**Background**
An online toy brand wants a palm-size quadcopter for beginners to fly indoors. It ships by parcel in a small carton. Most returns in this class are for parts broken in the post or in the first crashes. The maker is a toy moulder with a small electronics line.

**Goals**
- Hover for 6 minutes on one charge of a 3.7 V lithium cell, drawing about 4 W.
- Hold its height when the stick is released.
- Flying into a flat wall at any heading, it must not touch the wall with a blade first.
- The owner can replace the parts that crashes wear out, without tools.
- Factory cost below 5 euros without the remote, for a set that sells at 20 euros.

**Constraints**
- 200,000 a year.
- At most 95 x 95 x 35 mm and 25 g, ready to fly.
- Loads: a 30 N thumb on top; a 10 N bump on the outermost edge; 2 N up or down on that edge in a tilted landing; a 1 m drop onto a hard floor.
- It works with the brand's 2.4 GHz remote at 15 m, and with its USB charging lead: 5 V, barrel plug 2.0 mm outside with a 0.6 mm pin hole.
- EN 71 and EN 62115 apply. The cell may be reached only with a tool.
- No mould may have more than two side slides.
- Final assembly is by hand, by workers who change often. A wrong build must be blocked or show at a glance.

---

**What the flight asks for**

I budget 19 g, which is 0.186 N. A craft that has to recover from a beginner's mistakes needs about twice its weight in lift, so each rotor should give about 0.1 N. Six minutes at 4 W is 0.4 Wh. A 150 mAh cell holds 0.15 x 3.7 = 0.56 Wh, enough for 8.3 minutes on paper, which leaves something for ageing and the protection cut-off.

The other loads come from handling: the thumb, the wall, the tilted landing and the drop.

**Four rotors in a palm**

The motors stand on a 40 mm square. The propellers sweep 37.8 mm, so neighbouring tips pass 2.2 mm apart.

The 95 mm limit would allow 44 mm propellers on a 46 mm square. They would need about 14% less hover power. But the shells grow with the area, by a third, which adds about 2 g to some 6 g. Hover power goes with mass to the power 1.5, and (21/19)^1.5 = 1.16, so the gain is gone and the carton is bigger.

The two diagonals turn opposite ways so that their torques cancel. The clockwise propellers are orange and the others white, and the motors' lead colours differ too, so a single swap shows. Swapping both pairs would not show by colour alone. The top shell must therefore get an orange dot printed on its front right and rear left arms, at the price of one printing step, and the board's own print must name the lead colours at each motor's pads. It must name them at the cell's two pads as well, where red and black could be swapped.

**Motor and blade**

The cost aim settles the motor: brushed, coreless, 6 x 15 mm, with the propeller straight on its 0.8 mm shaft. Brushless motors would need four three-phase drives. Gears would add a pinion, a wheel and a shaft to each rotor, and the motor doesn't need them.

With an estimated thrust coefficient of 0.16, a propeller at 30,000 rpm gives 0.16 x 1.2 x 500² x 0.0378⁴ = 0.098 N. It takes about 0.42 mN m. The motor is rated at 0.55 mN m and reaches 0.8 at its 1 A limit. Its two oiled bushes carry the rotor, the propeller and the thrust.

That speed needs 30,000/11,000 + 0.55 x 2 = 3.8 V. A fresh cell gives it; later in the flight the top speed sags a little.

All four motors at their limit, with the electronics, draw 4.05 A. The cell is a 30C type, good for 4.5 A.

**Meeting the wall first**

A full ring round each propeller needs more than twice as much bar as a loop. I use a rounded triangular loop that points outward from each motor and reaches 24 mm from its axis. On the diagonal it leads the blade tips by 5.1 mm. Square to a side, the worst heading, it still leads by about 2.4 mm. The blades stand about 7 mm above the bars, though, so when the craft leans into the wall by more than about 19 degrees (tan = 2.4/7), a blade touches first. The other cost is that a finger can reach the blades between two loops. Both call for the same change before release: outside the blades' sweep, each guard's bar must rise to their level and run on round until it meets its neighbours, stiff enough and far enough out that a 10 N bump doesn't push it into a blade. The stress at its root, the added weight and the reach of a finger must then be checked again.

The bars are PP, 1.7 mm wide and 2 mm high. A 2 N landing load at the tip makes 2 x 18 = 36 N mm where they leave the root. The two rounded sections have about 1.9 mm³ together, so the stress is 19 MPa; PP yields near 30. A landing on a corner of the loop loads one bar more: if it took all, 2 x 16/0.95 = 34 MPa. How the bars share that load must be worked out, and the bars made higher if it comes too near yield. A hard crash can bend a guard, so it is a separate spare that snaps in. If it were part of the shell, a bent bar would cost the owner the shell.

Its forked plug passes either side of the motor shaft, and two 0.35 mm barbs catch behind ribs in the cap. The plug also lies on the motor's can and takes up its 0.2 mm of end play.

**Two shells that close one way**

The top shell is ABS with a 1 mm wall, stiff under a thumb. The lower shell is PP with a 0.75 mm wall, because its four latch loops must spring out 0.4 mm over the top shell's lips.

Latches alone would let a child reach the cell. Four 1.2 x 6 screws from below meet the tool rule, and reach 4 mm into the top shell's bosses. Screws alone would leave the pods free, because the nearest screw is about 8 mm inward of each motor axis. So each does its own job.

The X looks almost the same turned by half a turn. One of the two pins that locate the board is therefore tall. If the top shell is put on backward, a rib lands on that pin and holds the shell 3 mm high.

**The cell in a landing**

The cell lies in a bay under the board, between flat fences 18 mm apart. It has 3 mm of foam below and 3 mm above. Floor to board is 12.65 mm; the largest cell, at 6.8 mm, and the two foams make 12.8, so that stack is held by a 0.15 mm squeeze. A cell of the nominal 6.5 mm leaves 0.15 mm free, except where the gate's well stands 0.6 mm up into the lower foam, so that foam must become thicker by more than that gap and the foams' tolerance. The bay's floor is level with the feet, so it shares flat landings.

**Board and wires**

One 0.8 mm glass-epoxy board lies just below the seam, clamped between the bosses of both shells. A thumb load of 30 N goes down through these four places and the rim of the shells.

The board carries the controller, the gyro, the radio and a barometer for height hold. Open-cell foam over the barometer keeps gusts off it. The charger is on the board as well, behind a jack for the 2.0 x 0.6 plug.

Each motor's two leads come out under the can, rise in a duct on the inner side of its cup, pass the screw boss and are soldered to the board. Plugs would cost more and need room. The antenna is a 30 mm wire under the top shell, a quarter wave at 2.4 GHz.

**Moulds and dies at this volume**

At 200,000 a year every plastic piece gets a steel mould and the foams a steel-rule die. The lower shell needs no slides: its vents, slits and latch loops are open upward or downward, and where the mould halves shut on each other the faces lean 3 degrees. Its gate sits in a well 0.6 mm deep under the bay, so the stub stays off the table. The top shell uses its two slides for the brows and the stepped round nose; its core forms the windows and the guard sockets.

**Assembly and repair**

1. The board is populated and tested, and gets its foams and the cell.
2. On a jig, the motor leads are soldered, then the cell leads, with the switch off.
3. Everything goes down into the lower shell together.
4. The top shell snaps on and the screws go in.
5. The guards click in from outside, and the propellers press on, the orange pair on the arms with the dots.

Guards and propellers are meant to come off by hand. A new motor or cell means pulling the propellers, undoing four screws and four latches, and soldering.

**Check against the brief**

- 6 minutes at 4 W: 8.3 minutes calculated, about 3.7 W expected; to be tested.
- Height hold: to be tested.
- Wall before blades: missed. While the craft is level the guards lead by 2.4 mm at the worst heading, but when it leans into the wall by more than about 19 degrees, a blade touches first.
- Spares without tools: the pull that frees a propeller isn't worked out yet and must be measured. A guard should need about 25 N, an estimate to be tested.
- Cost: not costed. Brushed direct drive, soldered leads and a lower mould without slides serve it.
- 200,000 a year: the moulded pieces and die-cut foams suit it; mould output is not yet planned.
- Size: met, 83 x 83 x 31 mm.
- Mass: 19 g estimated against 25 g; to be weighed.
- 30 N thumb and 10 N bump: to be tested.
- 2 N on the edge: 19 MPa in the bars with the load at the tip, not yet shown for a corner; the snap socket is to be tested.
- 1 m drop: to be tested.
- Remote at 15 m: to be tested.
- Charging plug: the jack's 2.1 mm bore and 0.6 mm pin take it; room for its grip under the tail's brow is to be tested.
- Cell behind screws: met. EN 71 and EN 62115: to be tested, with the open gaps between guards the point to watch.
- Slides: met, two in the top shell's mould and none in the lower's.
- Wrong build: not met until both prints are added. The shells are blocked; a swapped propeller will show against the orange dots, and a swapped motor or a reversed cell against the lead colours printed on the board.

The model doesn't have the change to the guards yet: they are still low, separate loops. The thicker lower foam, the orange dots and the board's print aren't in it either.

The vents that let air past the motors also let in dust and hair. That stays open: either the vents get narrower, with the motors' heat checked again, or the brand must agree to it.

design.py (build123d, millimetres) builds the pieces and their assembly, and ends with product, the parts list, where each made piece names the folder of its shop programs. Its other words: bodies: what moves as one, the first standing still; joins: how the copies of a body hold; joints: a tree, each at 0 in the pose drawn; holds_by: the pair that keeps a setting, or hand, or load; stops: copies that meet at the end of a range; cables: drawn only; order: each copy with the way it comes from, and how far; show: about six seconds of the product at work; yearly: how many are made in a year; spec: the ratings, loads, sizes and flows of such a product; drives: what moves each axis; balances: it walks, flies, swims or balances. Part 1 of 2:

FILE: design.py
"""Palm-size toy quadcopter: two moulded shells, four coreless motors, four guards, one board, one cell."""
from functools import cache
from math import atan2, cos, degrees, radians, sin, sqrt, tan

from build123d import *


# ---- Layout: z = 0 under the feet, nose toward +x, switch toward -y
PITCH = 40                                  # motor to motor
ARM = PITCH / sqrt(2)                       # centre to motor
ARM_ANGLES = (-45, 45, 135, 225)
SEAM = 14.8
WALL, TRAY_WALL = 1.0, 0.75                 # top and lower shell: thick enough for ABS and PP to fill
DRAFT, SHUT_OFF = 1, 3                      # on the pieces, and where one mould half slides onto the other
BODY_REACH = 26                             # the arms end inside the pods
END_WAIST, END_R = 15.1, 30                 # hollow nose and tail, in plan
SIDE_WAIST, SIDE_R = 13.6, 23.4             # hollow flanks, in plan
LAP_AT, LAP_HIGH, LAP_PLAY, LAP_REACH = 0.4, 0.4, 0.1, 22.5
TONGUE_IN, TONGUE_ROOT = 0.88, 1.7          # the lap's tongue runs out into the leaning wall

# ---- Top shell
CROWN, CROWN_RX, CROWN_RY = 26.3, 33, 66
FACET_Y, FACET_Z, FACET_SLOPE = 7, 26.0, 25     # the band between the crown and each flank
END_LEAN, END_BOW = 3, 80                   # wall: angle at the seam, radius upward
SIDE_LEAN, SIDE_BOW = 5, 30
SHOULDER_R = 2.2
POD_R, POD_TOP = 5.1, 20.2
TIER_R, TIER_TOP = 4.0, 24.0
COLLAR_R, COLLAR_TOP, COLLAR_BORE = 2.8, 26.6, 1.85
CAP_EDGE = 0.35
WINDOW_ANGLES, WINDOW_W, WINDOW_TOP = (72, 144, 216, 288), 1.7, 22.3
STOP_R, STOP_Z = 2.3, POD_TOP + 0.2         # ribs that keep the motor in, with end play
CHEEK_T, CHEEK_LONG, CHEEK_EDGE = 1.2, 1.8, 0.45
SKIRT_R, SKIRT_KNEE, SKIRT_ARC = 5.9, 17.2, 66
LIP_R, LIP_W, LIP_H = 6.4, 3.4, 1.0
BROW_X, BROW_W, BROW_H = 16.2, 10, 1.2
BROWS = ((0, 21.0), (180, 19.4))            # nose and tail: direction, underside
NOSE_Z = 16.0
NOSE_STEPS = ((5.5, 16.1), (4.8, 16.9), (4.1, 17.7))        # radius, front face
BLANK_R, BLANK_X = 3.4, 17.5
NOTCH_W, NOTCH_TOP = 4.4, 16.3
PORT_W, PORT_TOP, PORT_KEY_W, PORT_KEY_H = 4.6, 18.0, 3.0, 0.5      # stepped window for the charging socket, in the tail

# ---- Lower shell
BELLY_Z, BELLY_R, ARM_Z, ARM_R = 9.0, 17, 11.7, 22.5
BELLY_LEAN, BELLY_EDGE, BELLY_BLEND = 6, 1.3, 6
BAY_Z, BAY_TOP, BAY_W, BAY_FRONT, BAY_INSET = 0, 13.6, 25.6, 14.6, 0.5
BAY_CORNER, BAY_EDGE, BAY_DRAFT = 1.2, 0.5, 0.7
WELL_R, WELL_DEEP, WELL_RAMP = 1, 0.6, 1.5  # a well in the bay's floor keeps the gate's vestige off the table
BAND_X, BAND_W, BAND_DEEP = -1.1, 4.6, 0.4
ARCH_W, ARCH_TOP = 3.8, 3.0
VENTS, VENT_PITCH, VENT_W = 4, 3.6, 2.0     # in the tail of the bay
RING_Z, CUP_R, CUP_Z, CUP_BORE = 12.6, 4.0, 3.8, 3.1
FLARE_Z, FLARE_BLEND = 9.0, 4               # the cup flows out into the ring
PRONG_R, PRONG_W, PRONG_KNEE = 3.0, 3.3, 2.6
SLIT_W, SLIT_TOP = 1.6, 5.9
GRIPS, GRIP_W, GRIP_L, GRIP_BITE = 3, 0.7, 2.8, 0.1           # crush ribs
DUCT_W, DUCT_R = 1.4, 3.95                  # way for the motor leads
LOOP_IN, LOOP_T, LOOP_W, LOOP_GAP, LOOP_HEEL = 6.0, 0.9, 6.8, 3.8, 1.4
LOOP_Z, LUG_TOP, LOOP_TOP, LATCH_PLAY, LOOP_LEAD = 11.4, 12.6, 17.0, 0.2, 0.6
FENCE_L, FENCE_TOP, CELL_PLAY, RIB, WEB_BACK = 16, 8.5, 0.25, 0.7, 0.9      # flat fences beside the cell
PIN_AT, PIN_D, PIN_PLAY, PIN_SLOT = (10.5, 12.9), 1.5, 0.1, 0.3             # two pins locate the board, in a hole and a slot
PIN_TOP, KEY_TOP = 15.4, 18.6               # one pin is tall: a rib of the top shell lands on it if that is turned round

# ---- Screws: thread-forming 1.2 x 6
SCREW_AT, SCREW_D, SCREW_L, HEAD_D, HEAD_H = 14.3, 1.2, 6, 2.3, 1.0
SCREW_SEAT, CLEAR_D, PILOT_D, PILOT_DEEP, BOSS_D, SINK_D = 12.2, 1.5, 0.95, 5.5, 2.9, 2.7

# ---- Guard, from the motor axis outward
GUARD_Z, GUARD_H, GUARD_BAR, GUARD_EDGE = 20.8, 2.0, 1.7, 0.55
GUARD_REACH, GUARD_BOW, GUARD_CORNER = 24, 20, 3.6
GUARD_SPREAD, GUARD_ROOT_W, GUARD_EYE, EYE_CORNER = 25, 4.5, 5.7, 0.6
PLUG_W, PLUG_H, PLUG_BITE, HEEL_X = 4.0, 2.1, 0.04, 5.0     # the plug lies on the cap's ledge and the motor's can, under the roof
ROOF_X, MOUTH = 2.0, 0.2                    # the roof's inner end, the chamfer of the socket's mouth
PRONG_TIP, PRONG_TIP_H = -2.4, 1.4          # its two prongs pass the shaft and reach across the can
FORK_X, FORK_W, FORK_TIP_W = 3.0, 1.7, 2.5  # the slot between them: its end, its width there and at the tips
CATCH_X, BARB, BARB_LAND, BARB_RAMP, BARB_BACK = -0.9, 0.35, 0.15, 25, 50   # barbs catch behind two ribs of the cap; a pull of about 25 N frees them

# ---- Propeller
HUB_Z, HUB_TOP, BLADE_Z = 22.5, 31.0, 29.0
STEM_R, HEAD_R, HEAD_LOW, HEAD_HIGH = 1.5, 1.9, 27.9, 29.7
DIMPLE_R, DIMPLE_DEEP = 0.55, 0.15          # round the gate
BORE_D = 0.82                               # for the 0.8 shaft, whose end stops on the bore's floor
SPLINE_R, SPLINE_BITE, SPLINE_Z = 0.15, 0.05, 0.6           # three crush ribs in that bore grip the shaft
BLADE_T, BLADE_EDGE = 0.85, 0.4             # thick enough for PP to fill
BLADE_R, ROOT_PITCH, TIP_PITCH = 18.9, 20, 17
BLADE = [(radius, chord, ROOT_PITCH + (TIP_PITCH - ROOT_PITCH) * radius / BLADE_R) for radius, chord in (      # radius, chord, pitch angle
    (0.9, 3.0), (2.5, 3.75), (4, 4.45), (6, 5.4), (8, 6.25), (10, 6.9), (12, 7.25), (14, 7.25), (15.5, 6.9), (16.8, 6.15), (17.8, 5.0), (18.5, 3.5), (BLADE_R, 1.8))]
BLADE_ANGLES = (38, 96, 0, 28)

# ---- Motor: coreless 6 x 15 with a 0.8 shaft
MOTOR_D, MOTOR_L, SHAFT_D, SHAFT_OUT = 6, 15, 0.8, 6
MOTOR_Z = POD_TOP - MOTOR_L
BORE_DEEP = POD_TOP + SHAFT_OUT - HUB_Z
CAN_T, CAP_H, CAP_FLOOR, COMMUTATOR_R = 0.3, 2.2, 0.8, 0.7
SLEEVE_R, SLEEVE_Z, BUSH_L, MAGNET_R, AIR_GAP, WINDING_TOP = 1.0, 3.8, 1.5, 2.1, 0.12, 13.8
LEAD_D, LEAD_GAP, LEAD_BEND = 0.45, 0.55, 1.5
WIDE_SIDE = {-45: 1, 45: -1, 135: 1, 225: -1}       # the side of each arm, toward nose or tail, on which the leads pass the screw boss
LEAD_Z, LEAD_PASS = 17.0, 2.15

# ---- Board and what stands on it
BOARD_Z, BOARD_T, BOARD_INSET, BOARD_REACH, BOARD_CORNER = 13.4, 0.8, 1.3, 23.8, 0.8
BOARD_TOP = BOARD_Z + BOARD_T
MOTOR_PAD_R, MOTOR_PAD_SIDE, MOTOR_PAD_GAP = 16.3, 2.0, 1.6         # over the open bay, clear of the bosses
WIRE_HOLE, CELL_HOLE = 0.5, 0.9
LAMP_R = 22.9                               # an LED under the tip of each arm lights its pod
CELL_PADS = ((-10.6, -4.5), (-10.6, 4.5))   # plus, minus
ANTENNA_PAD, ANTENNA_Z = (12.4, 7.0), 20.5
SWITCH_Y, SWITCH_L, SWITCH_W, SWITCH_H = -10.3, 6.7, 2.6, 1.4       # MK-12C02 slide switch, with the 2.5 long knob
KNOB_W, KNOB_H, KNOB_OUT, KNOB_TRAVEL = 1.3, 0.9, 2.5, 1.5
SWITCH_FRONT, PEG_D, PEG_PITCH, PEG_Y = 1.6, 0.9, 3, 0.33
SLIDER_L, SLIDER_W = 3.6, 1.4
SOCKET_X, SOCKET_W, SOCKET_H, SOCKET_DEEP, SOCKET_PITCH = -14.4, 4.2, 3.5, 6, 1.8
JACK_D, JACK_PIN_D, JACK_DEEP, JACK_Z = 2.1, 0.6, 5, 2.0            # for the 2.0 x 0.6 DC barrel plug
SOCKET_PIN_X = SOCKET_X + 4.5
BARO_AT, BARO_FOAM, BARO_FOAM_T = (-6.3, 4.7), 4.5, 4

# ---- Cell: lithium polymer 651725 at its largest, with protection strip and tape, between two foams
CELL_L, CELL_W, CELL_T, CELL_HEAD = 27, 17.5, 6.8, 4.5
CELL_HEAD_W, CELL_HEAD_T, CELL_LEAD_D, CELL_BEND = 14, 4.5, 0.8, 2.5
PAD_L, PAD_W, PAD_T, FOAM_CORNER = 12, 9, 3, 0.8
BED_L, BED_W, BED_T = 21, 17, 3
CELL_Z = BAY_Z + TRAY_WALL + BED_T

UP = (Align.CENTER, Align.CENTER, Align.MIN)


def lean(height, angle=DRAFT):
    return height * tan(radians(angle))


def on_arm(angle, out, across, z):
    """A point given along and across the arm at that angle."""
    c, s = cos(radians(angle)), sin(radians(angle))
    return out * c - across * s, out * s + across * c, z


PODS = [Location(on_arm(a, ARM, 0, 0), a) for a in ARM_ANGLES]      # each with +X pointing outward
POD_CENTRES = [on_arm(a, ARM, 0, 0) for a in ARM_ANGLES]
SCREWS = [(sx * SCREW_AT, sy * SCREW_AT) for sx, sy in ((1, -1), (1, 1), (-1, 1), (-1, -1))]
PINS = [(side * PIN_AT[0], side * PIN_AT[1]) for side in (1, -1)]
PIN_LINE = degrees(atan2(PIN_AT[1], PIN_AT[0]))
SIDES = ((0, END_WAIST, END_R, END_LEAN, END_BOW), (90, SIDE_WAIST, SIDE_R, SIDE_LEAN, SIDE_BOW),
         (180, END_WAIST, END_R, END_LEAN, END_BOW), (270, SIDE_WAIST, SIDE_R, SIDE_LEAN, SIDE_BOW))


# ---------------------------------------------------------------- shared features
def turned(*outline, arc=360):
    """A solid of revolution about Z from (radius, z) corners; a part turn is centred on +X."""
    with BuildPart() as p:
        with BuildSketch(Plane.XZ.rotated((0, 0, -arc / 2 if arc < 360 else 0))):
            Polygon(*outline, align=None)
        revolve(axis=Axis.Z, revolution_arc=arc)
    return p.part


def block(x0, x1, width, z0, z1, draft=0):
    """A bar along X, centred on y = 0, of these sizes at z0 and drafted toward z1."""
    with BuildPart() as p:
        with BuildSketch(Plane.XY.offset(z0)):
            with Locations(((x0 + x1) / 2, 0)):
                Rectangle(abs(x1 - x0), width)
        extrude(amount=abs(z1 - z0), dir=(0, 0, 1 if z1 > z0 else -1), taper=draft)
    return p.part


def arch(x0, x1, width, z0, top, corner, draft=DRAFT):
    """A gate along X that is open downward, with round upper corners."""
    with BuildPart() as p:
        with BuildSketch(Plane.YZ.offset(x0)) as s:
            half = width / 2
            foot = half + lean(top - z0, draft)
            Polygon((-foot, z0), (foot, z0), (half, top), (-half, top), align=None)
            fillet(s.vertices().group_by(Axis.Y)[-1], corner)
        extrude(amount=x1 - x0)
    return p.part


def vent(x0, x1, width, z0, top, corner):
    """An arch through a wall; its sides and ends lean enough for the mould halves to shut on them."""
    return arch(x0, x1, width, z0, top, corner, SHUT_OFF) & block(x0, x1, PITCH, z0, top + 0.5, SHUT_OFF)


def plan(inset, reach):
    """The X of the body at the seam, so far inside the skin."""
    with BuildSketch() as s:
        Circle(reach)
        for angle, waist, radius, _, _ in SIDES:
            with Locations(Location(on_arm(angle, waist + radius, 0, 0), angle)):
                Circle(radius + inset, mode=Mode.SUBTRACT)
    return s.sketch


def shared_edges(part, chosen):
    """The edges between the chosen faces and the hollow sides."""
    sides = [f for f in part.faces() if f not in chosen and f.geom_type not in (GeomType.PLANE, GeomType.CYLINDER)]
    return [e for f in chosen for e in f.edges() if any(e in s.edges() for s in sides)]


def nose(radius, front):
    """One step of the round boss on the nose."""
    with BuildPart() as p:
        with BuildSketch(Plane.YZ.offset(END_WAIST - 2)):
            with Locations((0, (SEAM + NOSE_Z) / 2)):
                SlotCenterToCenter(NOSE_Z - SEAM, 2 * radius, rotation=90)
        extrude(amount=front - END_WAIST + 2)
    return p.part


def lap(play, inner, z0, z1):
    """The step of the seam, in to that inset; it is broken at the nose, the port and the flanks' middles."""
    with BuildPart() as p:
        with BuildSketch(Plane.XY.offset(z0)):
            add(plan(LAP_AT + play, LAP_REACH - 2 * play))
            add(plan(inner, BODY_REACH), mode=Mode.SUBTRACT)
            Rectangle(PITCH, BROW_W + 2 + 4 * play, mode=Mode.SUBTRACT)
            Rectangle(SWITCH_L + 2 + 4 * play, PITCH, mode=Mode.SUBTRACT)
        extrude(amount=z1 - z0)
    return p.part


def sector(arc, z0, z1):
    """A wedge about +X with drafted sides, which narrows toward z1."""
    with BuildPart() as p:
        with BuildSketch(Plane.XY.offset(z0)):
            Polygon((0, 0), on_arm(-arc / 2, 10, 0, 0)[:2], on_arm(arc / 2, 10, 0, 0)[:2], align=None)
        extrude(amount=z1 - z0, taper=DRAFT)
    return p.part


# ---------------------------------------------------------------- top shell
def hollow_side(side, inset):
    """What one hollow side takes away from the top shell: an arc in plan, whose wall bows inward as it rises."""
    angle, waist, radius, tilt, bow = side
    with BuildPart() as p:
        with BuildSketch(Plane.XZ):
            with Locations((0, SEAM - 4)):
                Rectangle(radius + 10, CROWN - SEAM + 6, align=Align.MIN)
            with Locations((radius + bow * cos(radians(tilt)), SEAM - bow * sin(radians(tilt)))):
                Circle(bow - inset, mode=Mode.SUBTRACT)
        revolve(axis=Axis.Z)
    return p.part.moved(Location(on_arm(angle, waist + radius, 0, 0), angle))


def canopy(inset, z0):
    """The domed X, so far inside the skin: an arched crown between nose and tail, sloping bands over the flanks, round shoulders."""
    with BuildPart() as flanks:
        with BuildSketch(Plane.YZ):
            ridge = FACET_Z + lean(FACET_Y, FACET_SLOPE) - inset / cos(radians(FACET_SLOPE))
            eave = ridge - lean(BODY_REACH, FACET_SLOPE)
            Polygon((-BODY_REACH, SEAM - 2), (BODY_REACH, SEAM - 2), (BODY_REACH, eave), (0, ridge), (-BODY_REACH, eave), align=None)
        extrude(amount=PITCH / 2 - 0.5, both=True)
        for side in SIDES[1::2]:
            add(hollow_side(side, inset), mode=Mode.SUBTRACT)
        fillet(shared_edges(flanks.part, [f for f in flanks.faces().filter_by(GeomType.PLANE) if f.normal_at().Z > 0.5]), SHOULDER_R - inset)
    with BuildPart() as p:
        with BuildSketch(Plane.XZ, mode=Mode.PRIVATE) as profile:
            with Locations((0, CROWN - CROWN_RX)):
                Circle(CROWN_RX - inset)
            with Locations((0, SEAM - 10)):
                Rectangle(2 * BODY_REACH, CROWN, align=(Align.CENTER, Align.MIN), mode=Mode.INTERSECT)
        spine = Axis((0, 0, CROWN - CROWN_RY), (1, 0, 0))
        revolve(Plane.XZ * profile.sketch_local.rotate(Axis((0, CROWN - CROWN_RY, 0), (1, 0, 0)), -30), axis=spine, revolution_arc=60)
        with Locations((0, 0, SEAM - 3)):
            Cylinder(BODY_REACH + 1, CROWN, align=UP, mode=Mode.INTERSECT)
        for side in SIDES[0::2]:
            add(hollow_side(side, inset), mode=Mode.SUBTRACT)
        fillet(shared_edges(p.part, [max(p.faces(), key=lambda f: f.center().Z)]), SHOULDER_R - inset)
        add(flanks.part, mode=Mode.INTERSECT)
        with Locations((0, 0, z0)):
            Cylinder(BODY_REACH - 0.5 - inset / 2, CROWN, align=UP, mode=Mode.INTERSECT)
    return p.part


def guard_line(out):
    """Half the guard's width at that distance from the motor axis."""
    return GUARD_ROOT_W / 2 + lean(out - sqrt(TIER_R ** 2 - GUARD_ROOT_W ** 2 / 4), GUARD_SPREAD)


@cache
def cap():
    """The outside of one motor cap: three collars, the cheeks beside the guard, the skirt and its latch lip."""
    with BuildPart() as p:
        with BuildSketch(Plane.XZ) as s:
            steps = [(POD_R - lean(POD_TOP - SEAM, 0.6), POD_TOP), (TIER_R - lean(TIER_TOP - POD_TOP), TIER_TOP),
                     (COLLAR_R - lean(COLLAR_TOP - TIER_TOP), COLLAR_TOP)]
            Polygon((0, SEAM), (POD_R, SEAM), steps[0], (TIER_R, POD_TOP), steps[1], (COLLAR_R, TIER_TOP), steps[2], (0, COLLAR_TOP), align=None)
            fillet([v for v in s.vertices() if any(abs(v.X - r) + abs(v.Y - z) < 1e-6 for r, z in steps)], CAP_EDGE)
        revolve(axis=Axis.Z)
        skirt = turned((1, SEAM), (SKIRT_R, SEAM), (SKIRT_R - lean(SKIRT_KNEE - SEAM), SKIRT_KNEE), (POD_R + 0.15, GUARD_Z), (1, GUARD_Z), arc=90)
        add((skirt & sector(SKIRT_ARC, SEAM, TIER_TOP)) - block(0, SKIRT_R, PLUG_W + 2 * MOUTH, POD_TOP, TIER_TOP))       # grooved for the heel of the plug
        cheek = block(-0.5, CHEEK_LONG + 0.1, CHEEK_T, SEAM, TIER_TOP - CAP_EDGE, 0.7)
        cheek = cheek.fillet(0.8, cheek.edges().group_by(Axis.Z)[-1].sort_by(Axis.X)[-1:])
        root = TIER_R - 1.2
        for side in (1, -1):
            outer = cheek.faces().sort_by(Axis.Y)[0 if side < 0 else -1].edges().filter_by(lambda e: e.center().Z > SEAM + 1 and e.center().X > 0)
            with Locations(Location((root, side * guard_line(root), 0), side * GUARD_SPREAD) * Pos(0, side * CHEEK_T / 2)):
                add(cheek.fillet(CHEEK_EDGE, outer))
        lip = turned((POD_R, SEAM), (LIP_R, SEAM), (LIP_R, SEAM + LIP_H), (POD_R, SEAM + LIP_H), arc=60)
        add(lip & block(0, LIP_R + 1, LIP_W, SEAM - 1, POD_TOP))
    return p.part


@cache
def cap_room():
    """The inside of one cap. The grooves of the windows break through the second collar, so the core forms them."""
    low, high = TIER_R - 0.1, CUP_BORE
    with BuildPart() as p:
        add(turned((0, SEAM - 1), (low + lean(1), SEAM - 1), (low - lean(POD_TOP - WALL - SEAM), POD_TOP - WALL), (high, POD_TOP - WALL),
                   (high - lean(TIER_TOP - POD_TOP), TIER_TOP - WALL), (COLLAR_BORE + lean(COLLAR_TOP - TIER_TOP + WALL, 0.6), TIER_TOP - WALL),
                   (COLLAR_BORE, COLLAR_TOP), (0, COLLAR_TOP)))
        roof = POD_TOP + PLUG_H
        sill = TIER_R + lean(roof - POD_TOP, SHUT_OFF)
        shut_off = turned((0, SEAM - 1), (sill + lean(POD_TOP - SEAM + 1, 0.5), SEAM - 1), (sill, POD_TOP), (sill - lean(TIER_TOP - POD_TOP, SHUT_OFF), TIER_TOP), (0, TIER_TOP))
        with Locations(*[Rot(0, 0, a) for a in WINDOW_ANGLES]):
            add(block(CUP_BORE - 0.5, POD_R, WINDOW_W + 0.2, SEAM - 1, WINDOW_TOP, DRAFT) & shut_off)
        add(block(-TIER_R, -STOP_R, WALL, TIER_TOP, STOP_Z, 0.5), mode=Mode.SUBTRACT)
        with Locations(*[Location((CATCH_X + WALL / 2, 0, 0), a) for a in (90, -90)]):      # the ribs that the barbs catch behind
            add(block(PLUG_W / 2, CUP_BORE + 0.1, WALL, TIER_TOP, STOP_Z, 0.5), mode=Mode.SUBTRACT)
        add(block(ROOF_X, TIER_R, PLUG_W + 2 * WALL, TIER_TOP, STOP_Z, 0.5), mode=Mode.SUBTRACT)
        with BuildPart(mode=Mode.PRIVATE) as socket:        # for the guard, with a flared mouth
            with BuildSketch(Plane.XY.offset(SEAM - 1)):
                side, jamb = PLUG_W / 2 + lean(roof - SEAM + 1, 0.5), sqrt(TIER_R ** 2 - (PLUG_W / 2 + MOUTH) ** 2)
                half = [(ROOF_X - 0.5, side), (jamb - 2 * MOUTH, side), (jamb, side + MOUTH), (POD_R, side + MOUTH)]
                Polygon(*[(x, -y) for x, y in half], *reversed(half), align=None)
            extrude(amount=roof - SEAM + 1, taper=0.5)
        add(socket.part & shut_off)
        skirt = turned((1, SEAM - 1), (SKIRT_R - WALL + lean(1), SEAM - 1), (SKIRT_R - WALL - lean(SKIRT_KNEE - SEAM), SKIRT_KNEE),
                       (TIER_R + 0.4, POD_TOP - WALL), (1, POD_TOP - WALL), arc=90)
        add(skirt & sector(SKIRT_ARC - 14, SEAM - 1, TIER_TOP))
    return p.part


@cache
def top_skin():
    with BuildPart() as p:
        add(canopy(0, SEAM))
        with Locations(*PODS):
            add(cap())
        for angle, z in BROWS:
            with BuildSketch(Plane.XZ.rotated((0, 0, angle))) as brow:
                with Locations((END_WAIST - 2, z)):
                    Rectangle(BROW_X - END_WAIST + 2, BROW_H, align=Align.MIN)
                fillet(brow.vertices().group_by(Axis.X)[-1].sort_by(Axis.Y)[-1], BROW_H - 0.3)
            extrude(amount=BROW_W / 2, both=True)
        for radius, front in NOSE_STEPS:
            step = nose(radius, front)
            add(step.fillet(0.3, step.faces().sort_by(Axis.X)[-1].edges()))
        split(bisect_by=Plane.XY.offset(SEAM), keep=Keep.TOP)
    return p.part


@cache
def top_room():
    with BuildPart() as p:
        add(canopy(WALL, SEAM - 1))
        with Locations(*PODS):
            add(cap_room())
        add(lap(0, WALL + 0.5, SEAM - 1, SEAM + LAP_HIGH + 0.1))
        add(arch(END_WAIST - 3, NOSE_STEPS[-1][1] + 0.2, 2 * BLANK_R + 0.1, SEAM - 1, NOSE_Z + BLANK_R + 0.1, BLANK_R))
        add(vent(SIDE_WAIST - 2, SIDE_WAIST + 0.5, NOTCH_W, SEAM - 1, NOTCH_TOP, 0.4), rotation=(0, 0, -90))
        for width, top in ((PORT_W, PORT_TOP), (PORT_KEY_W, PORT_TOP + PORT_KEY_H)):
            add(arch(END_WAIST - 2.5, END_WAIST + 0.5, width, SEAM - 1, top, 0.25), rotation=(0, 0, 180))
        with Locations(*SCREWS):
            add(turned((PILOT_D / 2 + 0.2, BOARD_TOP), (BOSS_D / 2, BOARD_TOP), (BOSS_D / 2 + lean(CROWN - BOARD_TOP, 0.5), CROWN), (0, CROWN),
                       (0, BOARD_TOP + PILOT_DEEP), (PILOT_D / 2, BOARD_TOP + PILOT_DEEP), (PILOT_D / 2, BOARD_TOP + 0.3)), mode=Mode.SUBTRACT)
        with Locations(Location((*PINS[1], 0), -90)):       # the key rib, over the short pin
            add(block(-PIN_D / 2 - 0.2, 3, WALL + 0.1, TIER_TOP, PIN_TOP + 0.2, 0.5), mode=Mode.SUBTRACT)
    return p.part


def boss_ends():
    """Stock for the screw bosses where they reach below the seam, down to the board."""
    with BuildPart() as p:
        with Locations(*[(x, y, BOARD_TOP) for x, y in SCREWS]):
            Cylinder(BOSS_D / 2 + 0.2, SEAM - BOARD_TOP + 0.1, align=UP)
    return p.part


@cache
def make_top_shell():
    with BuildPart() as p:
        add(top_skin())
        add(boss_ends())
        add(top_room(), mode=Mode.SUBTRACT)
    return p.part


# ---------------------------------------------------------------- lower shell
def belly(inset, z1):
    """The X tray, so far inside the skin: deep in the middle, rising to the pods."""
    with BuildPart() as p:
        with BuildSketch(Plane.XZ) as s:
            reach, back = BODY_REACH - inset / 2, 0.3 * inset
            Polygon((0, BELLY_Z + inset), (BELLY_R - back, BELLY_Z + inset), (ARM_R - back, ARM_Z + inset), (reach, ARM_Z + inset), (reach, z1), (0, z1), align=None)
            fillet(s.vertices().filter_by(lambda v: 0 < v.X < reach - 1), BELLY_BLEND)
        revolve(axis=Axis.Z)
        for angle, waist, radius, _, _ in SIDES:
            scoop = turned((0, 0), (radius + inset + lean(SEAM, BELLY_LEAN), 0), (radius + inset - lean(2, BELLY_LEAN), SEAM + 2), (0, SEAM + 2))
            with Locations(Location(on_arm(angle, waist + radius, 0, 0), angle)):
                add(scoop, mode=Mode.SUBTRACT)
        fillet(shared_edges(p.part, [f for f in p.faces() if f.normal_at().Z < -0.5]), max(BELLY_EDGE - inset, 0.4))
    return p.part


def bay(inset):
    """The battery bay, so far inside the skin; its tail follows the hollow of the body, and a band runs down each side."""
    with BuildPart() as p:
        with BuildSketch(Plane.XY.offset(BAY_TOP)) as s:
            with Locations((BAY_FRONT - inset, 0)):
                Rectangle(PITCH, BAY_W - 2 * inset, align=(Align.MAX, Align.CENTER))
            with Locations(Location((-END_WAIST - END_R, 0, 0), 180)):
                Circle(END_R + BAY_INSET + inset, mode=Mode.SUBTRACT)
            fillet(s.vertices(), max(BAY_CORNER - inset, 0.6))
        extrude(amount=BAY_TOP - BAY_Z - inset, dir=(0, 0, -1), taper=BAY_DRAFT)
        fillet(p.edges().group_by(Axis.Z)[0], 0.3 if inset else BAY_EDGE)
        with Locations((0, 0, BAY_Z + inset)):
            Cone(WELL_R + WELL_RAMP + inset / 4, WELL_R + inset / 4, WELL_DEEP, align=UP, mode=Mode.SUBTRACT)
        with Locations(*[Location((BAND_X, 0, 0), a) for a in (90, -90)]):
            floor = BAY_W / 2 - lean(BAY_TOP + 1) - BAND_DEEP - inset
            add(block(floor, BAY_W, BAND_W + 0.3 + 2 * inset, -1, BAY_TOP + 1, DRAFT), mode=Mode.SUBTRACT)
    return p.part


@cache
def cup():
    """The outside of one motor cup, with the duct for the leads and the latch loop on its two lugs."""
    with BuildPart() as p:
        with BuildSketch(Plane.XZ) as s:
            Polygon((0, MOTOR_Z), (CUP_BORE, MOTOR_Z), (CUP_BORE + lean(MOTOR_Z - CUP_Z), CUP_Z), (CUP_R, CUP_Z), (CUP_R + lean(FLARE_Z - CUP_Z), FLARE_Z),
                    (POD_R - lean(SEAM - RING_Z), RING_Z), (POD_R, SEAM), (0, SEAM), align=None)
            fillet(s.vertices().filter_by(lambda v: MOTOR_Z + 1 < v.Y < SEAM - 1), FLARE_BLEND)
        revolve(axis=Axis.Z)
        duct = block(-DUCT_R - TRAY_WALL - 0.1, -CUP_BORE + 0.5, DUCT_W + 2 * TRAY_WALL + 0.2, ARM_Z + 1, MOTOR_Z, DRAFT)
        add(duct.fillet(1, duct.edges().filter_by(lambda e: e.length > 5).group_by(Axis.X)[0]))
        with BuildPart(mode=Mode.PRIVATE) as loop:
            out = LOOP_IN + LOOP_T
            with BuildSketch(Plane.XZ.rotated((0, 0, -80))) as leg:
                Polygon((CUP_R - 0.5, LOOP_Z), (out - 0.02, LOOP_Z), (out + 0.04, SEAM), (out, LOOP_TOP), (LOOP_IN + LOOP_LEAD, LOOP_TOP), (LOOP_IN + 0.03, LOOP_TOP - 0.7),
                        (LOOP_IN - 0.03, LUG_TOP), (POD_R + 0.2, LUG_TOP), (POD_R + 0.15, SEAM), (CUP_R - 0.5, SEAM), align=None)
                fillet(leg.vertices().group_by(Axis.Y)[0].sort_by(Axis.X)[-1], LOOP_HEEL)
            revolve(axis=Axis.Z, revolution_arc=160)
            with BuildSketch(Plane.YZ) as face:
                half = LOOP_W / 2
                Polygon((-half + 0.06, LOOP_Z - 1), (half - 0.06, LOOP_Z - 1), (half, SEAM), (half - 0.05, LOOP_TOP + 0.05), (-half + 0.05, LOOP_TOP + 0.05), (-half, SEAM), align=None)
                fillet(face.vertices().group_by(Axis.Y)[-1], 0.8)
            extrude(amount=out + 1, mode=Mode.INTERSECT)
            add(loop_window(), mode=Mode.SUBTRACT)
        add(loop.part)
    return p.part


def loop_window():
    """The opening of the latch loop, in which the top shell's lip catches."""
    return arch(0, LOOP_IN + LOOP_T + 1, LOOP_GAP, LOOP_Z - 1, SEAM + LIP_H + LATCH_PLAY, 0.15, SHUT_OFF)


@cache
def prong():
    """A foot under the cup; its top is the ledge that the motor stands on."""
    inner = PRONG_R - 1.05
    with BuildPart() as p:
        add(turned((inner + lean(MOTOR_Z, 0.7), 0), (PRONG_R - lean(PRONG_KNEE), 0), (PRONG_R, PRONG_KNEE), (CUP_R - 0.15, CUP_Z + 0.1), (CUP_R - 0.15, MOTOR_Z),
                   (inner, MOTOR_Z), arc=120))
        with BuildSketch(Plane.YZ) as face:
            half = PRONG_W / 2
            Polygon((-half + lean(MOTOR_Z), 0), (half - lean(MOTOR_Z), 0), (half, MOTOR_Z), (-half, MOTOR_Z), align=None)
            fillet(face.vertices().group_by(Axis.Y)[0], 1)
        extrude(amount=POD_R, mode=Mode.INTERSECT)
        with BuildSketch(Plane.XY.offset(MOTOR_Z)):     # the inner corners give way to the leads
            Polygon((0.9, 0), (POD_R, 0.9 - POD_R), (POD_R, POD_R - 0.9), align=None)
        extrude(amount=-MOTOR_Z - 1, taper=0.6, mode=Mode.INTERSECT)
    return p.part


@cache
def cup_room():
    """The inside of one cup: a funnel into a bore with three crush ribs, and the duct."""
    with BuildPart() as p:
        wide, throat, brim = POD_R - TRAY_WALL, FLARE_Z + 0.2, RING_Z + 0.3
        add(turned((0, MOTOR_Z), (CUP_BORE, MOTOR_Z), (CUP_BORE + lean(throat - MOTOR_Z, 0.6), throat), (wide - lean(SEAM - brim), brim), (wide + lean(1), SEAM + 1), (0, SEAM + 1)))
        add(block(-DUCT_R - 0.1, -CUP_BORE + 0.7, DUCT_W + 0.2, SEAM + 1, MOTOR_Z, 0.5))
        with BuildPart(mode=Mode.PRIVATE) as grip:
            with BuildSketch(Plane.XZ):
                crest, back = MOTOR_D / 2 - GRIP_BITE, CUP_BORE + 0.3
                Polygon((crest, 0), (back, 0), (back, throat + 0.3), (crest, MOTOR_Z + GRIP_L), align=None)
            extrude(amount=GRIP_W, both=True)
            add(block(0, POD_R, GRIP_W, MOTOR_Z - 1, RING_Z, 0.7), mode=Mode.INTERSECT)
        with PolarLocations(0, GRIPS):
            add(grip.part, mode=Mode.SUBTRACT)
    return p.part


@cache
def lower_skin():
    with BuildPart() as p:
        add(belly(0, SEAM))
        add(bay(0))
        radius = NOSE_STEPS[-1][0]
        with BuildPart(mode=Mode.PRIVATE) as chin:
            add(nose(radius, BLANK_X + 1))
            add(block(0, BLANK_X, PITCH, SEAM, BELLY_Z, DRAFT), mode=Mode.INTERSECT)
        add(chin.part)
        with Locations(*PODS):
            add(cup())
        with Locations(*[Location(c, a) for c in POD_CENTRES for a in (90, -90)]):
            add(prong())
    return p.part


@cache
def lower_rim():
    """What reaches above the seam: the tongue of the lap, the blank that shuts the nose, and the ends of the board's pins."""
    with BuildPart() as p:
        add(lap(LAP_PLAY, TONGUE_IN, SEAM - TONGUE_ROOT, SEAM + LAP_HIGH))
        blank = arch(BLANK_X - TRAY_WALL - 1, BLANK_X + 1, 2 * BLANK_R - 0.1, SEAM, NOSE_Z + BLANK_R, BLANK_R - 0.1)
        add(blank & block(BLANK_X - TRAY_WALL - 0.1, BLANK_X, PITCH, SEAM, CROWN, 0.7))
        add(split(board_pins(), Plane.XY.offset(SEAM), mode=Mode.PRIVATE))
    return p.part


def fence():
    """A flat wall along one side of the cell, with a lead-in; two ribs tie its ends to the wall of the bay."""
    face, spread = CELL_W / 2 + CELL_PLAY, lean(FENCE_TOP - BAY_Z, 0.6)
    with BuildPart() as p:
        add(block(face - spread, BAY_W, FENCE_L, BAY_Z, FENCE_TOP, 0.6))
        chamfer(p.edges().group_by(Axis.Z)[-1].sort_by(Axis.X)[0], 0.35)
        add(block(face + RIB, PITCH, FENCE_L - 2 * RIB - 2 * spread, FENCE_TOP, BAY_Z, 0.6), mode=Mode.SUBTRACT)
    return p.part


def pin(top):
    """A pin for the board, with a pointed end; a lug ties it to the flank."""
    r = PIN_D / 2
    with BuildPart() as p:
        add(turned((0, BELLY_Z), (r + lean(BOARD_Z - BELLY_Z, 0.6), BELLY_Z), (r - lean(top - BOARD_Z, 0.6), top - 0.4), (r - 0.3, top), (0, top)))
        add(block(0, 3, PIN_D - 0.2, BELLY_Z, BOARD_Z - 0.4, DRAFT))
    return p.part


def board_pins():
    with BuildPart() as p:
        for place, angle, top in zip(PINS, (90, -90), (KEY_TOP, PIN_TOP)):
            with Locations(Location((*place, 0), angle)):
                add(pin(top))
    return p.part


@cache
def lower_room():
    with BuildPart() as p:
        add(belly(TRAY_WALL, SEAM + 1))
        with Locations(*[Location((x, y, 0), a) for (x, y), a in zip(SCREWS, ARM_ANGLES)]):
            boss = SINK_D / 2 + TRAY_WALL       # screw bosses, each tied to both walls by a web; they carry the board
            add(turned((0, BELLY_Z), (boss + lean(BOARD_Z - BELLY_Z), BELLY_Z), (boss, BOARD_Z), (0, BOARD_Z)), mode=Mode.SUBTRACT)
            add(block(-WEB_BACK, boss - 0.3, 9, BELLY_Z, BOARD_Z, DRAFT), mode=Mode.SUBTRACT)
        add(bay(TRAY_WALL))
        add(nose(NOSE_STEPS[-1][0] - TRAY_WALL, BLANK_X - TRAY_WALL - 0.1))
        with Locations(*PODS):
            add(cup_room())
        add(block(SIDE_WAIST - 2, SIDE_WAIST + 0.5, NOTCH_W + 0.25, SEAM + 1, BOARD_TOP, SHUT_OFF), rotation=(0, 0, -90))
        add(block(END_WAIST - 2, END_WAIST + 0.5, PORT_W + 0.2, SEAM + 1, BOARD_TOP - 0.2, SHUT_OFF), rotation=(0, 0, 180))
        with PolarLocations(0, 2, 90):
            add(fence(), mode=Mode.SUBTRACT)
        add(board_pins(), mode=Mode.SUBTRACT)
        split(bisect_by=Plane.XY.offset(SEAM), keep=Keep.BOTTOM)
    return p.part


@cache
def lower_openings():
    """Vents, slits and screw seats: all are open downward."""
    knee = PRONG_R + lean(MOTOR_Z, 0.55)
    slit = arch(1, POD_R, SLIT_W, 1, SLIT_TOP, 0.2) - turned((0, 0), (PRONG_R, 0), (knee, MOTOR_Z), (knee + lean(1, SHUT_OFF), MOTOR_Z + 1), (0, MOTOR_Z + 1))
    with BuildPart() as p:
        with Locations(*[Location((0, (i - (VENTS - 1) / 2) * VENT_PITCH, 0), 180) for i in range(VENTS)]):
            add(vent(END_WAIST - 2.4, END_WAIST + 2, VENT_W, -1, ARCH_TOP, VENT_W / 2 - 0.1))
        with Locations(*[Location((BAND_X, 0, 0), a) for a in (90, -90)]):
            add(vent(BAY_W / 2 - BAND_DEEP - TRAY_WALL - 0.5, BAY_W / 2 + 1, ARCH_W, -1, ARCH_TOP, 1))
        with Locations(*[Location(c, a) for c in POD_CENTRES for a in (90, -90)]):
            add(slit)
        with Locations(*[Location(c, a) for c in POD_CENTRES for a in (0, 180)]):
            add(vent(CUP_BORE - 0.45, POD_R, SLIT_W, CUP_Z - 1, MOTOR_Z + 0.3, 0.2))
        with Locations(*PODS):
            add(block(-POD_R, -CUP_BORE + 0.3, DUCT_W - 0.2, CUP_Z - 1, MOTOR_Z))
        with Locations(*SCREWS):
            add(turned((0, BELLY_Z - 1), (SINK_D / 2 + lean(4, 0.5), BELLY_Z - 1), (SINK_D / 2, SCREW_SEAT), (CLEAR_D / 2, SCREW_SEAT), (CLEAR_D / 2, BOARD_Z), (0, BOARD_Z)))
    return p.part


def make_lower_shell():
    with BuildPart() as p:
        add(lower_skin())
        add(lower_room(), mode=Mode.SUBTRACT)
        add(lower_openings(), mode=Mode.SUBTRACT)
        add(lower_rim())
    return p.part


# ---------------------------------------------------------------- guard
def guard_outline(inset, start):
    """The rounded triangle of the guard, so far inside its outer edge."""
    with BuildSketch() as s:
        side = inset / cos(radians(GUARD_SPREAD))
        near, far = guard_line(start) - side, guard_line(GUARD_REACH + 1) - side
        Polygon((start, -near), (GUARD_REACH + 1, -far), (GUARD_REACH + 1, far), (start, near), align=None)
        with Locations(Location((GUARD_REACH - GUARD_BOW, 0, 0), 180)):
            Circle(GUARD_BOW - inset, mode=Mode.INTERSECT)
        fillet(s.vertices().group_by(Axis.X)[-1], GUARD_CORNER - inset)
        if inset:
            fillet(s.vertices().group_by(Axis.X)[0], EYE_CORNER)
    return s.sketch


def make_guard():
    """Built round the motor axis, with its underside at z = 0."""
    with BuildPart() as p:
        with BuildSketch():
            add(guard_outline(0, ROOF_X))
            add(guard_outline(GUARD_BAR, GUARD_EYE), mode=Mode.SUBTRACT)
        extrude(amount=GUARD_H)
        rims = p.edges().filter_by(Axis.Z, reverse=True).filter_by(lambda e: e.center().X > ROOF_X + 0.1)
        fillet(rims, GUARD_EDGE)
        Cylinder(TIER_R + 0.02, GUARD_H, align=UP, mode=Mode.SUBTRACT)
        with BuildPart(mode=Mode.PRIVATE) as plug:
            base, flank = POD_TOP - GUARD_Z, PLUG_W / 2
            with BuildSketch(Plane.XY.offset(base)):
                back = CATCH_X - lean(BARB, 90 - BARB_BACK)
                crest = back - BARB_LAND
                half = [(PRONG_TIP, flank + BARB - lean(crest - PRONG_TIP, BARB_RAMP)), (crest, flank + BARB), (back, flank + BARB), (CATCH_X, flank), (HEEL_X, flank)]
                Polygon(*[(x, -y) for x, y in half], *reversed(half), align=None)
                root = FORK_X - FORK_W / 2
                Polygon((PRONG_TIP, -FORK_TIP_W / 2), (root, -FORK_W / 2), (root, FORK_W / 2), (PRONG_TIP, FORK_TIP_W / 2), align=None, mode=Mode.SUBTRACT)
                with Locations((root, 0)):
                    Circle(FORK_W / 2, mode=Mode.SUBTRACT)
            extrude(amount=PLUG_H + PLUG_BITE)
            with BuildSketch(Plane.XZ):         # the prongs get lower toward their tips, which ride up onto the can
                top = base + PLUG_H + PLUG_BITE
                Polygon((PRONG_TIP, base + 0.25), (PRONG_TIP + 0.5, base), (HEEL_X, base), (HEEL_X, top), (ROOF_X, top), (PRONG_TIP, base + PRONG_TIP_H), align=None)
            extrude(amount=PLUG_W, both=True, mode=Mode.INTERSECT)
        add(plug.part)
    return p.part


# ---------------------------------------------------------------- propellers
def leading_edge(chord, pitch):
    """Across and up from the blade's axis; the trailing edge lies opposite."""
    return Vector(-chord / 2 * cos(radians(pitch)), chord / 2 * sin(radians(pitch)))


@cache
def make_orange_propeller():
    """Turns clockwise, seen from above. The hub's underside is at z = 0."""
    with BuildPart() as blade:
        for radius, chord, pitch in BLADE:
            with BuildSketch(Plane.YZ.offset(radius).shift_origin((radius, 0, BLADE_Z - HUB_Z))):
                with BuildLine():
                    lead, land = leading_edge(chord, pitch), Vector(0, BLADE_EDGE / 2).rotate(Axis.Z, -pitch)
                    crest = land.normalized() * (BLADE_T - BLADE_EDGE) * min(1, chord / 5)
                    nib = lead.normalized() * BLADE_EDGE / 2
                    lead -= nib
                    ThreePointArc(land - lead, -lead - nib, -land - lead)
                    Line(-land - lead, lead - land)
                    ThreePointArc(lead - land, lead + nib, lead + land)
                    ThreePointArc(lead + land, land + crest, land - lead)
                make_face()
        loft()
    with BuildPart() as p:
        with BuildSketch(Plane.XZ):
            with BuildLine():
                low, high, top = HEAD_LOW - HUB_Z, HEAD_HIGH - HUB_Z, HUB_TOP - HUB_Z
                Polyline((0, top), (0, BORE_DEEP), (BORE_D / 2, BORE_DEEP), (BORE_D / 2, 0.3), (BORE_D / 2 + 0.2, 0), (STEM_R, 0),
                         (STEM_R + lean(low), low - 0.4), (HEAD_R, low), (HEAD_R, high))
                EllipticalCenterArc((0, high), HEAD_R, top - high, start_angle=0, arc_size=90)
            make_face()
        revolve(axis=Axis.Z)
        add(turned((0, top - DIMPLE_DEEP), (DIMPLE_R - 0.1, top - DIMPLE_DEEP), (DIMPLE_R, top), (0, top)), mode=Mode.SUBTRACT)
        with PolarLocations(SHAFT_D / 2 - SPLINE_BITE + SPLINE_R, GRIPS):
            add(turned((0, SPLINE_Z), (0.03, SPLINE_Z), (SPLINE_R, SPLINE_Z + 0.5), (SPLINE_R, BORE_DEEP + 0.1), (0, BORE_DEEP + 0.1)))
        with PolarLocations(0, 2):
            add(blade.part)
    return p.part


def make_white_propeller():
    """The other hand, so that the two diagonals' torques cancel and all four lift."""
    with BuildPart() as p:
        add(mirror(make_orange_propeller(), about=Plane.XZ, mode=Mode.PRIVATE))
    return p.part


# ---------------------------------------------------------------- board and foam
MOTOR_PADS = [[on_arm(a, MOTOR_PAD_R, WIDE_SIDE[a] * (MOTOR_PAD_SIDE + pole * MOTOR_PAD_GAP / 2), 0)[:2] for pole in (1, -1)] for a in ARM_ANGLES]
PEGS = [(side * PEG_PITCH / 2, SWITCH_Y - PEG_Y) for side in (1, -1)]
SOCKET_PINS = [(SOCKET_PIN_X, side * SOCKET_PITCH / 2) for side in (1, -1)]


def board_outline():
    with BuildSketch() as s:
        add(plan(BOARD_INSET, BOARD_REACH))
        fillet(s.vertices().filter_by(lambda v: abs(v.X) > 1 and abs(v.Y) > 1), BOARD_CORNER)
    return s.sketch


def make_flight_board():
    """The bare board: an X that the shells enclose"""
    with BuildPart() as p:
        with BuildSketch():
            add(board_outline())
            for places, d in ((SCREWS, CLEAR_D), (PINS[:1], PIN_D + PIN_PLAY), (PEGS, PEG_D), (CELL_PADS, CELL_HOLE),
                              ([ANTENNA_PAD, *SOCKET_PINS, *sum(MOTOR_PADS, [])], WIRE_HOLE)):
                with Locations(*places):
                    Circle(d / 2, mode=Mode.SUBTRACT)
            with Locations(PINS[1]):
                SlotCenterToCenter(PIN_SLOT, PIN_D + PIN_PLAY, rotation=PIN_LINE, mode=Mode.SUBTRACT)
        extrude(amount=BOARD_T)
    return p.part


def make_cell_pad():
    with BuildPart() as p:
        with BuildSketch():
            RectangleRounded(PAD_L, PAD_W, FOAM_CORNER)
        extrude(amount=PAD_T)
    return p.part


def make_cell_bed():
    with BuildPart() as p:
        with BuildSketch():
            RectangleRounded(BED_L, BED_W, FOAM_CORNER)
        extrude(amount=BED_T)
    return p.part


def make_barometer_foam():
    with BuildPart() as p:
        with BuildSketch():
            RectangleRounded(BARO_FOAM, BARO_FOAM, FOAM_CORNER)
        extrude(amount=BARO_FOAM_T)
    return p.part


# ---------------------------------------------------------------- bought parts
def make_motor_stator():
    """Steel can, brush cap, central sleeve with its tubular magnet, and two sintered bronze bushes."""
    r, bush = MOTOR_D / 2, SHAFT_D / 2 + 0.02
    with BuildPart() as p:
        add(turned((r - CAN_T, 0), (r - 0.2, 0), (r, 0.2), (r, MOTOR_L - 0.2), (r - 0.2, MOTOR_L), (SLEEVE_R, MOTOR_L), (SLEEVE_R, MOTOR_L - CAN_T), (r - CAN_T, MOTOR_L - CAN_T)))    # can
        add(turned((0, 0), (r - CAN_T, 0), (r - CAN_T, CAP_H), (MAGNET_R, CAP_H), (MAGNET_R, CAP_FLOOR), (0, CAP_FLOOR)))       # brush cap
        with Locations((0, COMMUTATOR_R + 0.12, CAP_FLOOR + 0.5), (0, -COMMUTATOR_R - 0.12, CAP_FLOOR + 0.5)):
            Box(2 * MAGNET_R, 0.2, 0.5, align=UP)                                                                               # brushes
        add(turned((SLEEVE_R - 0.3, SLEEVE_Z), (SLEEVE_R, SLEEVE_Z), (SLEEVE_R, MOTOR_L), (SLEEVE_R - 0.3, MOTOR_L)))           # sleeve
        add(turned((SLEEVE_R, SLEEVE_Z + 0.4), (MAGNET_R, SLEEVE_Z + 0.4), (MAGNET_R, WINDING_TOP), (SLEEVE_R, WINDING_TOP)))   # magnet
        with Locations((0, 0, SLEEVE_Z), (0, 0, MOTOR_L + 0.2 - BUSH_L)):
            add(turned((bush, 0), (SLEEVE_R - 0.3, 0), (SLEEVE_R - 0.3, BUSH_L), (bush, BUSH_L)))                               # bushes
    return p.part


def make_motor_rotor():
    """Shaft, commutator, carrier and the self-supporting copper cup."""
    r, top = SHAFT_D / 2, MOTOR_L + SHAFT_OUT
    inner, outer = MAGNET_R + AIR_GAP, MOTOR_D / 2 - CAN_T - AIR_GAP
    with BuildPart() as p:
        add(turned((0, CAP_FLOOR + 0.05), (r, CAP_FLOOR + 0.05), (r, top - 0.1), (r - 0.1, top), (0, top)))                     # shaft
        add(turned((r, CAP_FLOOR + 0.3), (COMMUTATOR_R, CAP_FLOOR + 0.3), (COMMUTATOR_R, SLEEVE_Z - 0.05), (r, SLEEVE_Z - 0.05)))       # commutator
        add(turned((r, CAP_H + 0.3), (outer, CAP_H + 0.3), (outer, WINDING_TOP), (inner, WINDING_TOP), (inner, SLEEVE_Z - 0.3), (r, SLEEVE_Z - 0.3)))      # carrier and cup
    return p.part


def make_cell():
    """A pouch, thinner at its head, where the protection strip is taped on."""
    with BuildPart() as p:
        with Locations((CELL_HEAD / 2, 0, 0)):
            Box(CELL_L - CELL_HEAD, CELL_W, CELL_T, align=UP)
        fillet(p.edges(), 1)
        add(block(-CELL_L / 2, CELL_HEAD - CELL_L / 2 + 1, CELL_HEAD_W, 1.2, CELL_HEAD_T))
    return p.part


def make_switch_case():
    """Stands on z = 0 with its two pegs in the board; the knob looks toward -y."""
    with BuildPart() as p:
        with Locations((0, SWITCH_W / 2 - SWITCH_FRONT, 0)):
            Box(SWITCH_L, SWITCH_W, SWITCH_H, align=UP)
        with Locations((0, -PEG_Y, 0.2)):
            Box(SLIDER_L + KNOB_TRAVEL, SLIDER_W + 0.1, KNOB_H + 0.1, align=UP, mode=Mode.SUBTRACT)
        with Locations((0, -SWITCH_FRONT, 0.2)):
            Box(KNOB_W + KNOB_TRAVEL + 0.1, SWITCH_W, KNOB_H + 0.1, align=UP, mode=Mode.SUBTRACT)
        with Locations(*[(x, -PEG_Y, -0.6) for x, _ in PEGS]):
            Cylinder(PEG_D / 2 - 0.05, 0.6, align=UP)
    return p.part


def make_switch_knob():
    with BuildPart() as p:
        with Locations((0, -PEG_Y, 0.25)):
            Box(SLIDER_L, SLIDER_W, KNOB_H, align=UP)
            Box(KNOB_W, SWITCH_FRONT + KNOB_OUT - PEG_Y, KNOB_H, align=(Align.CENTER, Align.MAX, Align.MIN))
    return p.part


def make_charging_socket():
    """A barrel jack with a key along its top. Its mouth is at x = 0 and looks toward -x; two pins go through the board."""
    with BuildPart() as p:
        add(block(0, SOCKET_DEEP, SOCKET_W, 0, SOCKET_H))
        add(block(0, SOCKET_DEEP, PORT_KEY_W - 0.4, SOCKET_H, SOCKET_H + PORT_KEY_H))
        with BuildSketch(Plane.YZ):
            with Locations((0, JACK_Z)):
                Circle(JACK_D / 2)
        extrude(amount=JACK_DEEP, mode=Mode.SUBTRACT)
        with BuildSketch(Plane.YZ.offset(JACK_DEEP)):
            with Locations((0, JACK_Z)):
                Circle(JACK_PIN_D / 2)
        extrude(amount=1 - JACK_DEEP)
        with Locations(*[(x - SOCKET_X, y, -BOARD_T - 0.8) for x, y in SOCKET_PINS]):
            Cylinder(WIRE_HOLE / 2 - 0.05, BOARD_T + 0.8, align=UP)
    return p.part


def make_screw():
    """TAPPING 1.2x6: the head bears on z = 0."""
    r = SCREW_D / 2
    with BuildPart() as p:
        add(turned((0, -SCREW_L), (0.1, -SCREW_L), (r, 0.8 * SCREW_D - SCREW_L), (r, 0), (HEAD_D / 2, 0), (HEAD_D / 2, 0.6), (HEAD_D / 2 - 0.4, HEAD_H), (0, HEAD_H)))
        with Locations((0, 0, HEAD_H - 0.6)):
            Box(SCREW_D, 0.3, 1, align=UP, mode=Mode.SUBTRACT)
            Box(0.3, SCREW_D, 1, align=UP, mode=Mode.SUBTRACT)
    return p.part

if __name__ == "__main__":
    guard, orange, white = make_guard(), make_orange_propeller(), make_white_propeller()
    stator, rotor, screw = make_motor_stator(), make_motor_rotor(), make_screw()
    hubs = [Location((x, y, HUB_Z), a) for (x, y, _), a in zip(POD_CENTRES, BLADE_ANGLES)]
    motors = [pod * Pos(0, 0, MOTOR_Z) for pod in PODS]
    assembly = Compound(children=[
        Location() * make_lower_shell(),  # Lower shell-1
        Location() * make_top_shell(),  # Top shell-1
        *[pod * Pos(0, 0, GUARD_Z) * guard for pod in PODS],  # Guard
        *[hub * orange for hub in hubs[0::2]],  # Orange propeller
        *[hub * white for hub in hubs[1::2]],  # White propeller
        *[place * stator for place in motors[0::2]],  # Forward motor
        *[place * rotor for place in motors[0::2]],  # Forward rotor
        *[place * stator for place in motors[1::2]],  # Reverse motor
        *[place * rotor for place in motors[1::2]],  # Reverse rotor
        Location((0, 0, BOARD_Z)) * make_flight_board(),  # Flight board-1
        Location((0, SWITCH_Y, BOARD_TOP)) * make_switch_case(),  # Switch case-1
        Location((-KNOB_TRAVEL / 2, SWITCH_Y, BOARD_TOP)) * make_switch_knob(),  # Switch knob-1
        Location((SOCKET_X, 0, BOARD_TOP)) * make_charging_socket(),  # Charging socket-1
        Location((*BARO_AT, BOARD_TOP)) * make_barometer_foam(),  # Barometer foam-1
        Location((0, 0, CELL_Z)) * make_cell(),  # Cell-1
        Location((0, 0, BOARD_Z - PAD_T)) * make_cell_pad(),  # Cell pad-1
        Location((CELL_HEAD / 2, 0, CELL_Z - BED_T)) * make_cell_bed(),  # Cell bed-1
        *[Location((x, y, SCREW_SEAT), (180, 0, 0)) * screw for x, y in SCREWS],  # Screw
    ])

# name, motor, rotor, propeller, way of turning about +z, colours of the plus and minus lead
ROTORS = (("front right", "Forward motor-1", "Forward rotor-1", "Orange propeller-1", -1, ("red", "blue")),
          ("front left", "Reverse motor-1", "Reverse rotor-1", "White propeller-1", 1, ("white", "black")),
          ("rear left", "Forward motor-2", "Forward rotor-2", "Orange propeller-2", -1, ("red", "blue")),
          ("rear right", "Reverse motor-2", "Reverse rotor-2", "White propeller-2", 1, ("white", "black")))
MOTOR = "coreless DC motor 6 x 15, shaft 0.8 x 6, 3.7 V 0.7 A, 11000 rpm/V, 2 ohm, two sintered bushes, {}"
SWITCH = "slide switch MK-12C02-G025, long knob 2.5, SPDT with detent, 12 V 50 mA"
# The motor gives 0.87 mN m an ampere. The propeller (thrust coefficient 0.16, power coefficient 0.11) holds it to 30000 rpm at full throttle:
# 0.42 mN m, 0.55 A and 0.1 N of thrust, twice its share of the weight. Hover is 21000 rpm and 0.3 A. The controller limits each motor to PEAK_A.
TOP_RPM, RATED_NM, PEAK_NM, PEAK_A, THRUST = 30000, 0.00055, 0.0008, 1.0, 0.1
VOLTS, CELL_AH, CELL_C = 3.7, 0.15, 30
UPWARD, DOWNWARD = [0, 0, 1], [0, 0, -1]


def motor_lead(angle, pole):
    """From the brush cap, under the can, up the duct, past the screw boss and down into the board's pad."""
    side, duct = WIDE_SIDE[angle], ARM - MOTOR_D / 2 - 0.55
    across, past, pad = pole * LEAD_GAP / 2, LEAD_PASS + pole * LEAD_GAP / 2, MOTOR_PAD_SIDE + pole * MOTOR_PAD_GAP / 2
    inward, aside = on_arm(angle, -1, 0, 0), on_arm(angle + 180 - side * 35, 1, 0, 0)
    way = ((duct + 2 * LEAD_BEND, across, MOTOR_Z, DOWNWARD), (duct + LEAD_BEND, across, MOTOR_Z - LEAD_BEND, inward), (duct, across, MOTOR_Z, UPWARD),
           (duct, across, LEAD_Z - 2, UPWARD), (duct - 1.8, across + 0.6, LEAD_Z, aside), (SCREW_AT * sqrt(2), past, LEAD_Z, inward),
           (MOTOR_PAD_R + 2, (past + pad) / 2, LEAD_Z, inward), (MOTOR_PAD_R, pad, LEAD_Z - 2, DOWNWARD), (MOTOR_PAD_R, pad, BOARD_TOP, DOWNWARD))
    return [["frame", on_arm(angle, out, side * aside_by, z), heading] for out, aside_by, z, heading in way]


def cell_lead(x, y):
    """Out of the side of the cell's head, round a slack loop and up into the board's pad."""
    side = 1 if y > 0 else -1
    root = side * CELL_HEAD_W / 2
    way = ((root, 3, [0, side, 0]), (root + side * CELL_BEND, 2, UPWARD), (root, 1, [0, -side, 0]), (y, 0, UPWARD))
    return [["frame", [x, across, BOARD_Z - bends * CELL_BEND], heading] for across, bends, heading in way]


def guard_tip(angle):
    return on_arm(angle, ARM + GUARD_REACH, 0, GUARD_Z + GUARD_H / 2)


def spin(turns):
    return {name: 360 * n for (name, *_), n in zip(ROTORS, turns)}


product = {
    "name": "Mini toy quadcopter",
    "yearly": 200000,
    "pieces": {
        "Lower shell": {"folder": "lower_shell", "material": "PP", "finish": "white plastic"},
        "Top shell": {"folder": "top_shell", "material": "ABS", "finish": "#1585c0 plastic"},
        "Guard": {"folder": "guard", "material": "PP", "finish": "white plastic"},
        "Orange propeller": {"folder": "orange_propeller", "material": "PP", "finish": "#ff8a2a plastic"},
        "White propeller": {"folder": "white_propeller", "material": "PP", "finish": "white plastic"},
        "Flight board": {"folder": "flight_board", "material": "FR4", "finish": "#1d5f9a plastic"},
        "Cell pad": {"folder": "cell_pad", "material": "foam", "finish": "black foam"},
        "Cell bed": {"folder": "cell_bed", "material": "foam", "finish": "black foam"},
        "Barometer foam": {"folder": "barometer_foam", "material": "foam", "finish": "black foam"},
        "Forward motor": {"bought": MOTOR.format("clockwise"), "material": "steel", "finish": "nickel", "grams": 1.4},
        "Forward rotor": {"bought": MOTOR.format("clockwise"), "material": "steel", "finish": "copper", "grams": 0.3},
        "Reverse motor": {"bought": MOTOR.format("anticlockwise"), "material": "steel", "finish": "nickel", "grams": 1.4},
        "Reverse rotor": {"bought": MOTOR.format("anticlockwise"), "material": "steel", "finish": "copper", "grams": 0.3},
        "Cell": {"bought": f"lithium polymer cell 651725, 3.7 V 150 mAh {CELL_C}C, with protection board (2.5 V, 4.25 V, 6 A), pack 27 x 17.5 x 6.8 at most",
                 "finish": "aluminium", "grams": 3.7},
        "Switch case": {"bought": SWITCH, "material": "steel", "finish": "black plastic", "grams": 0.07},
        "Switch knob": {"bought": SWITCH, "material": "PA6", "finish": "#8a6a48 plastic", "grams": 0.01},
        "Charging socket": {"bought": "DC barrel jack for a 2.0 x 0.6 plug, board mount, 12 V 1 A", "material": "PA6", "finish": "black plastic", "grams": 0.07},
        "Screw": {"bought": f"TAPPING {SCREW_D}x{SCREW_L}"},
    },
    "bodies": {"frame": ["Lower shell-1"], "knob": ["Switch knob-1"], **{name: [rotor, propeller] for name, _, rotor, propeller, *_ in ROTORS}},
    "joins": [
        ["Top shell-1", "Lower shell-1", "snap"],
        *[[f"Guard-{n}", "Top shell-1", "snap"] for n in (1, 2, 3, 4)],
        *[[motor, "Lower shell-1", "press"] for _, motor, *_ in ROTORS],
        *[[propeller, rotor, "press"] for _, _, rotor, propeller, *_ in ROTORS],
        ["Switch case-1", "Flight board-1", "solder"],
        ["Charging socket-1", "Flight board-1", "solder"],
        ["Barometer foam-1", "Flight board-1", "glue"],     # two dots beside the sensor, whose port stays open
        ["Cell pad-1", "Flight board-1", "glue"],           # the pad is adhesive on both faces, the bed on one
        ["Cell pad-1", "Cell-1", "glue"],
        ["Cell bed-1", "Cell-1", "glue"],
    ],
    "joints": [
        *[{"name": name, "type": "hinge", "on": "frame", "moves": name, "at": [x, y, POD_TOP], "axis": [0, 0, way]}
          for (name, _, _, _, way, _), (x, y, _) in zip(ROTORS, POD_CENTRES)],
        {"name": "power", "type": "slide", "on": "frame", "moves": "knob", "at": [0, SWITCH_Y, BOARD_TOP + SWITCH_H / 2], "axis": [1, 0, 0],
         "range": [0, KNOB_TRAVEL], "holds_by": ["Switch knob-1", "Switch case-1"]},
    ],
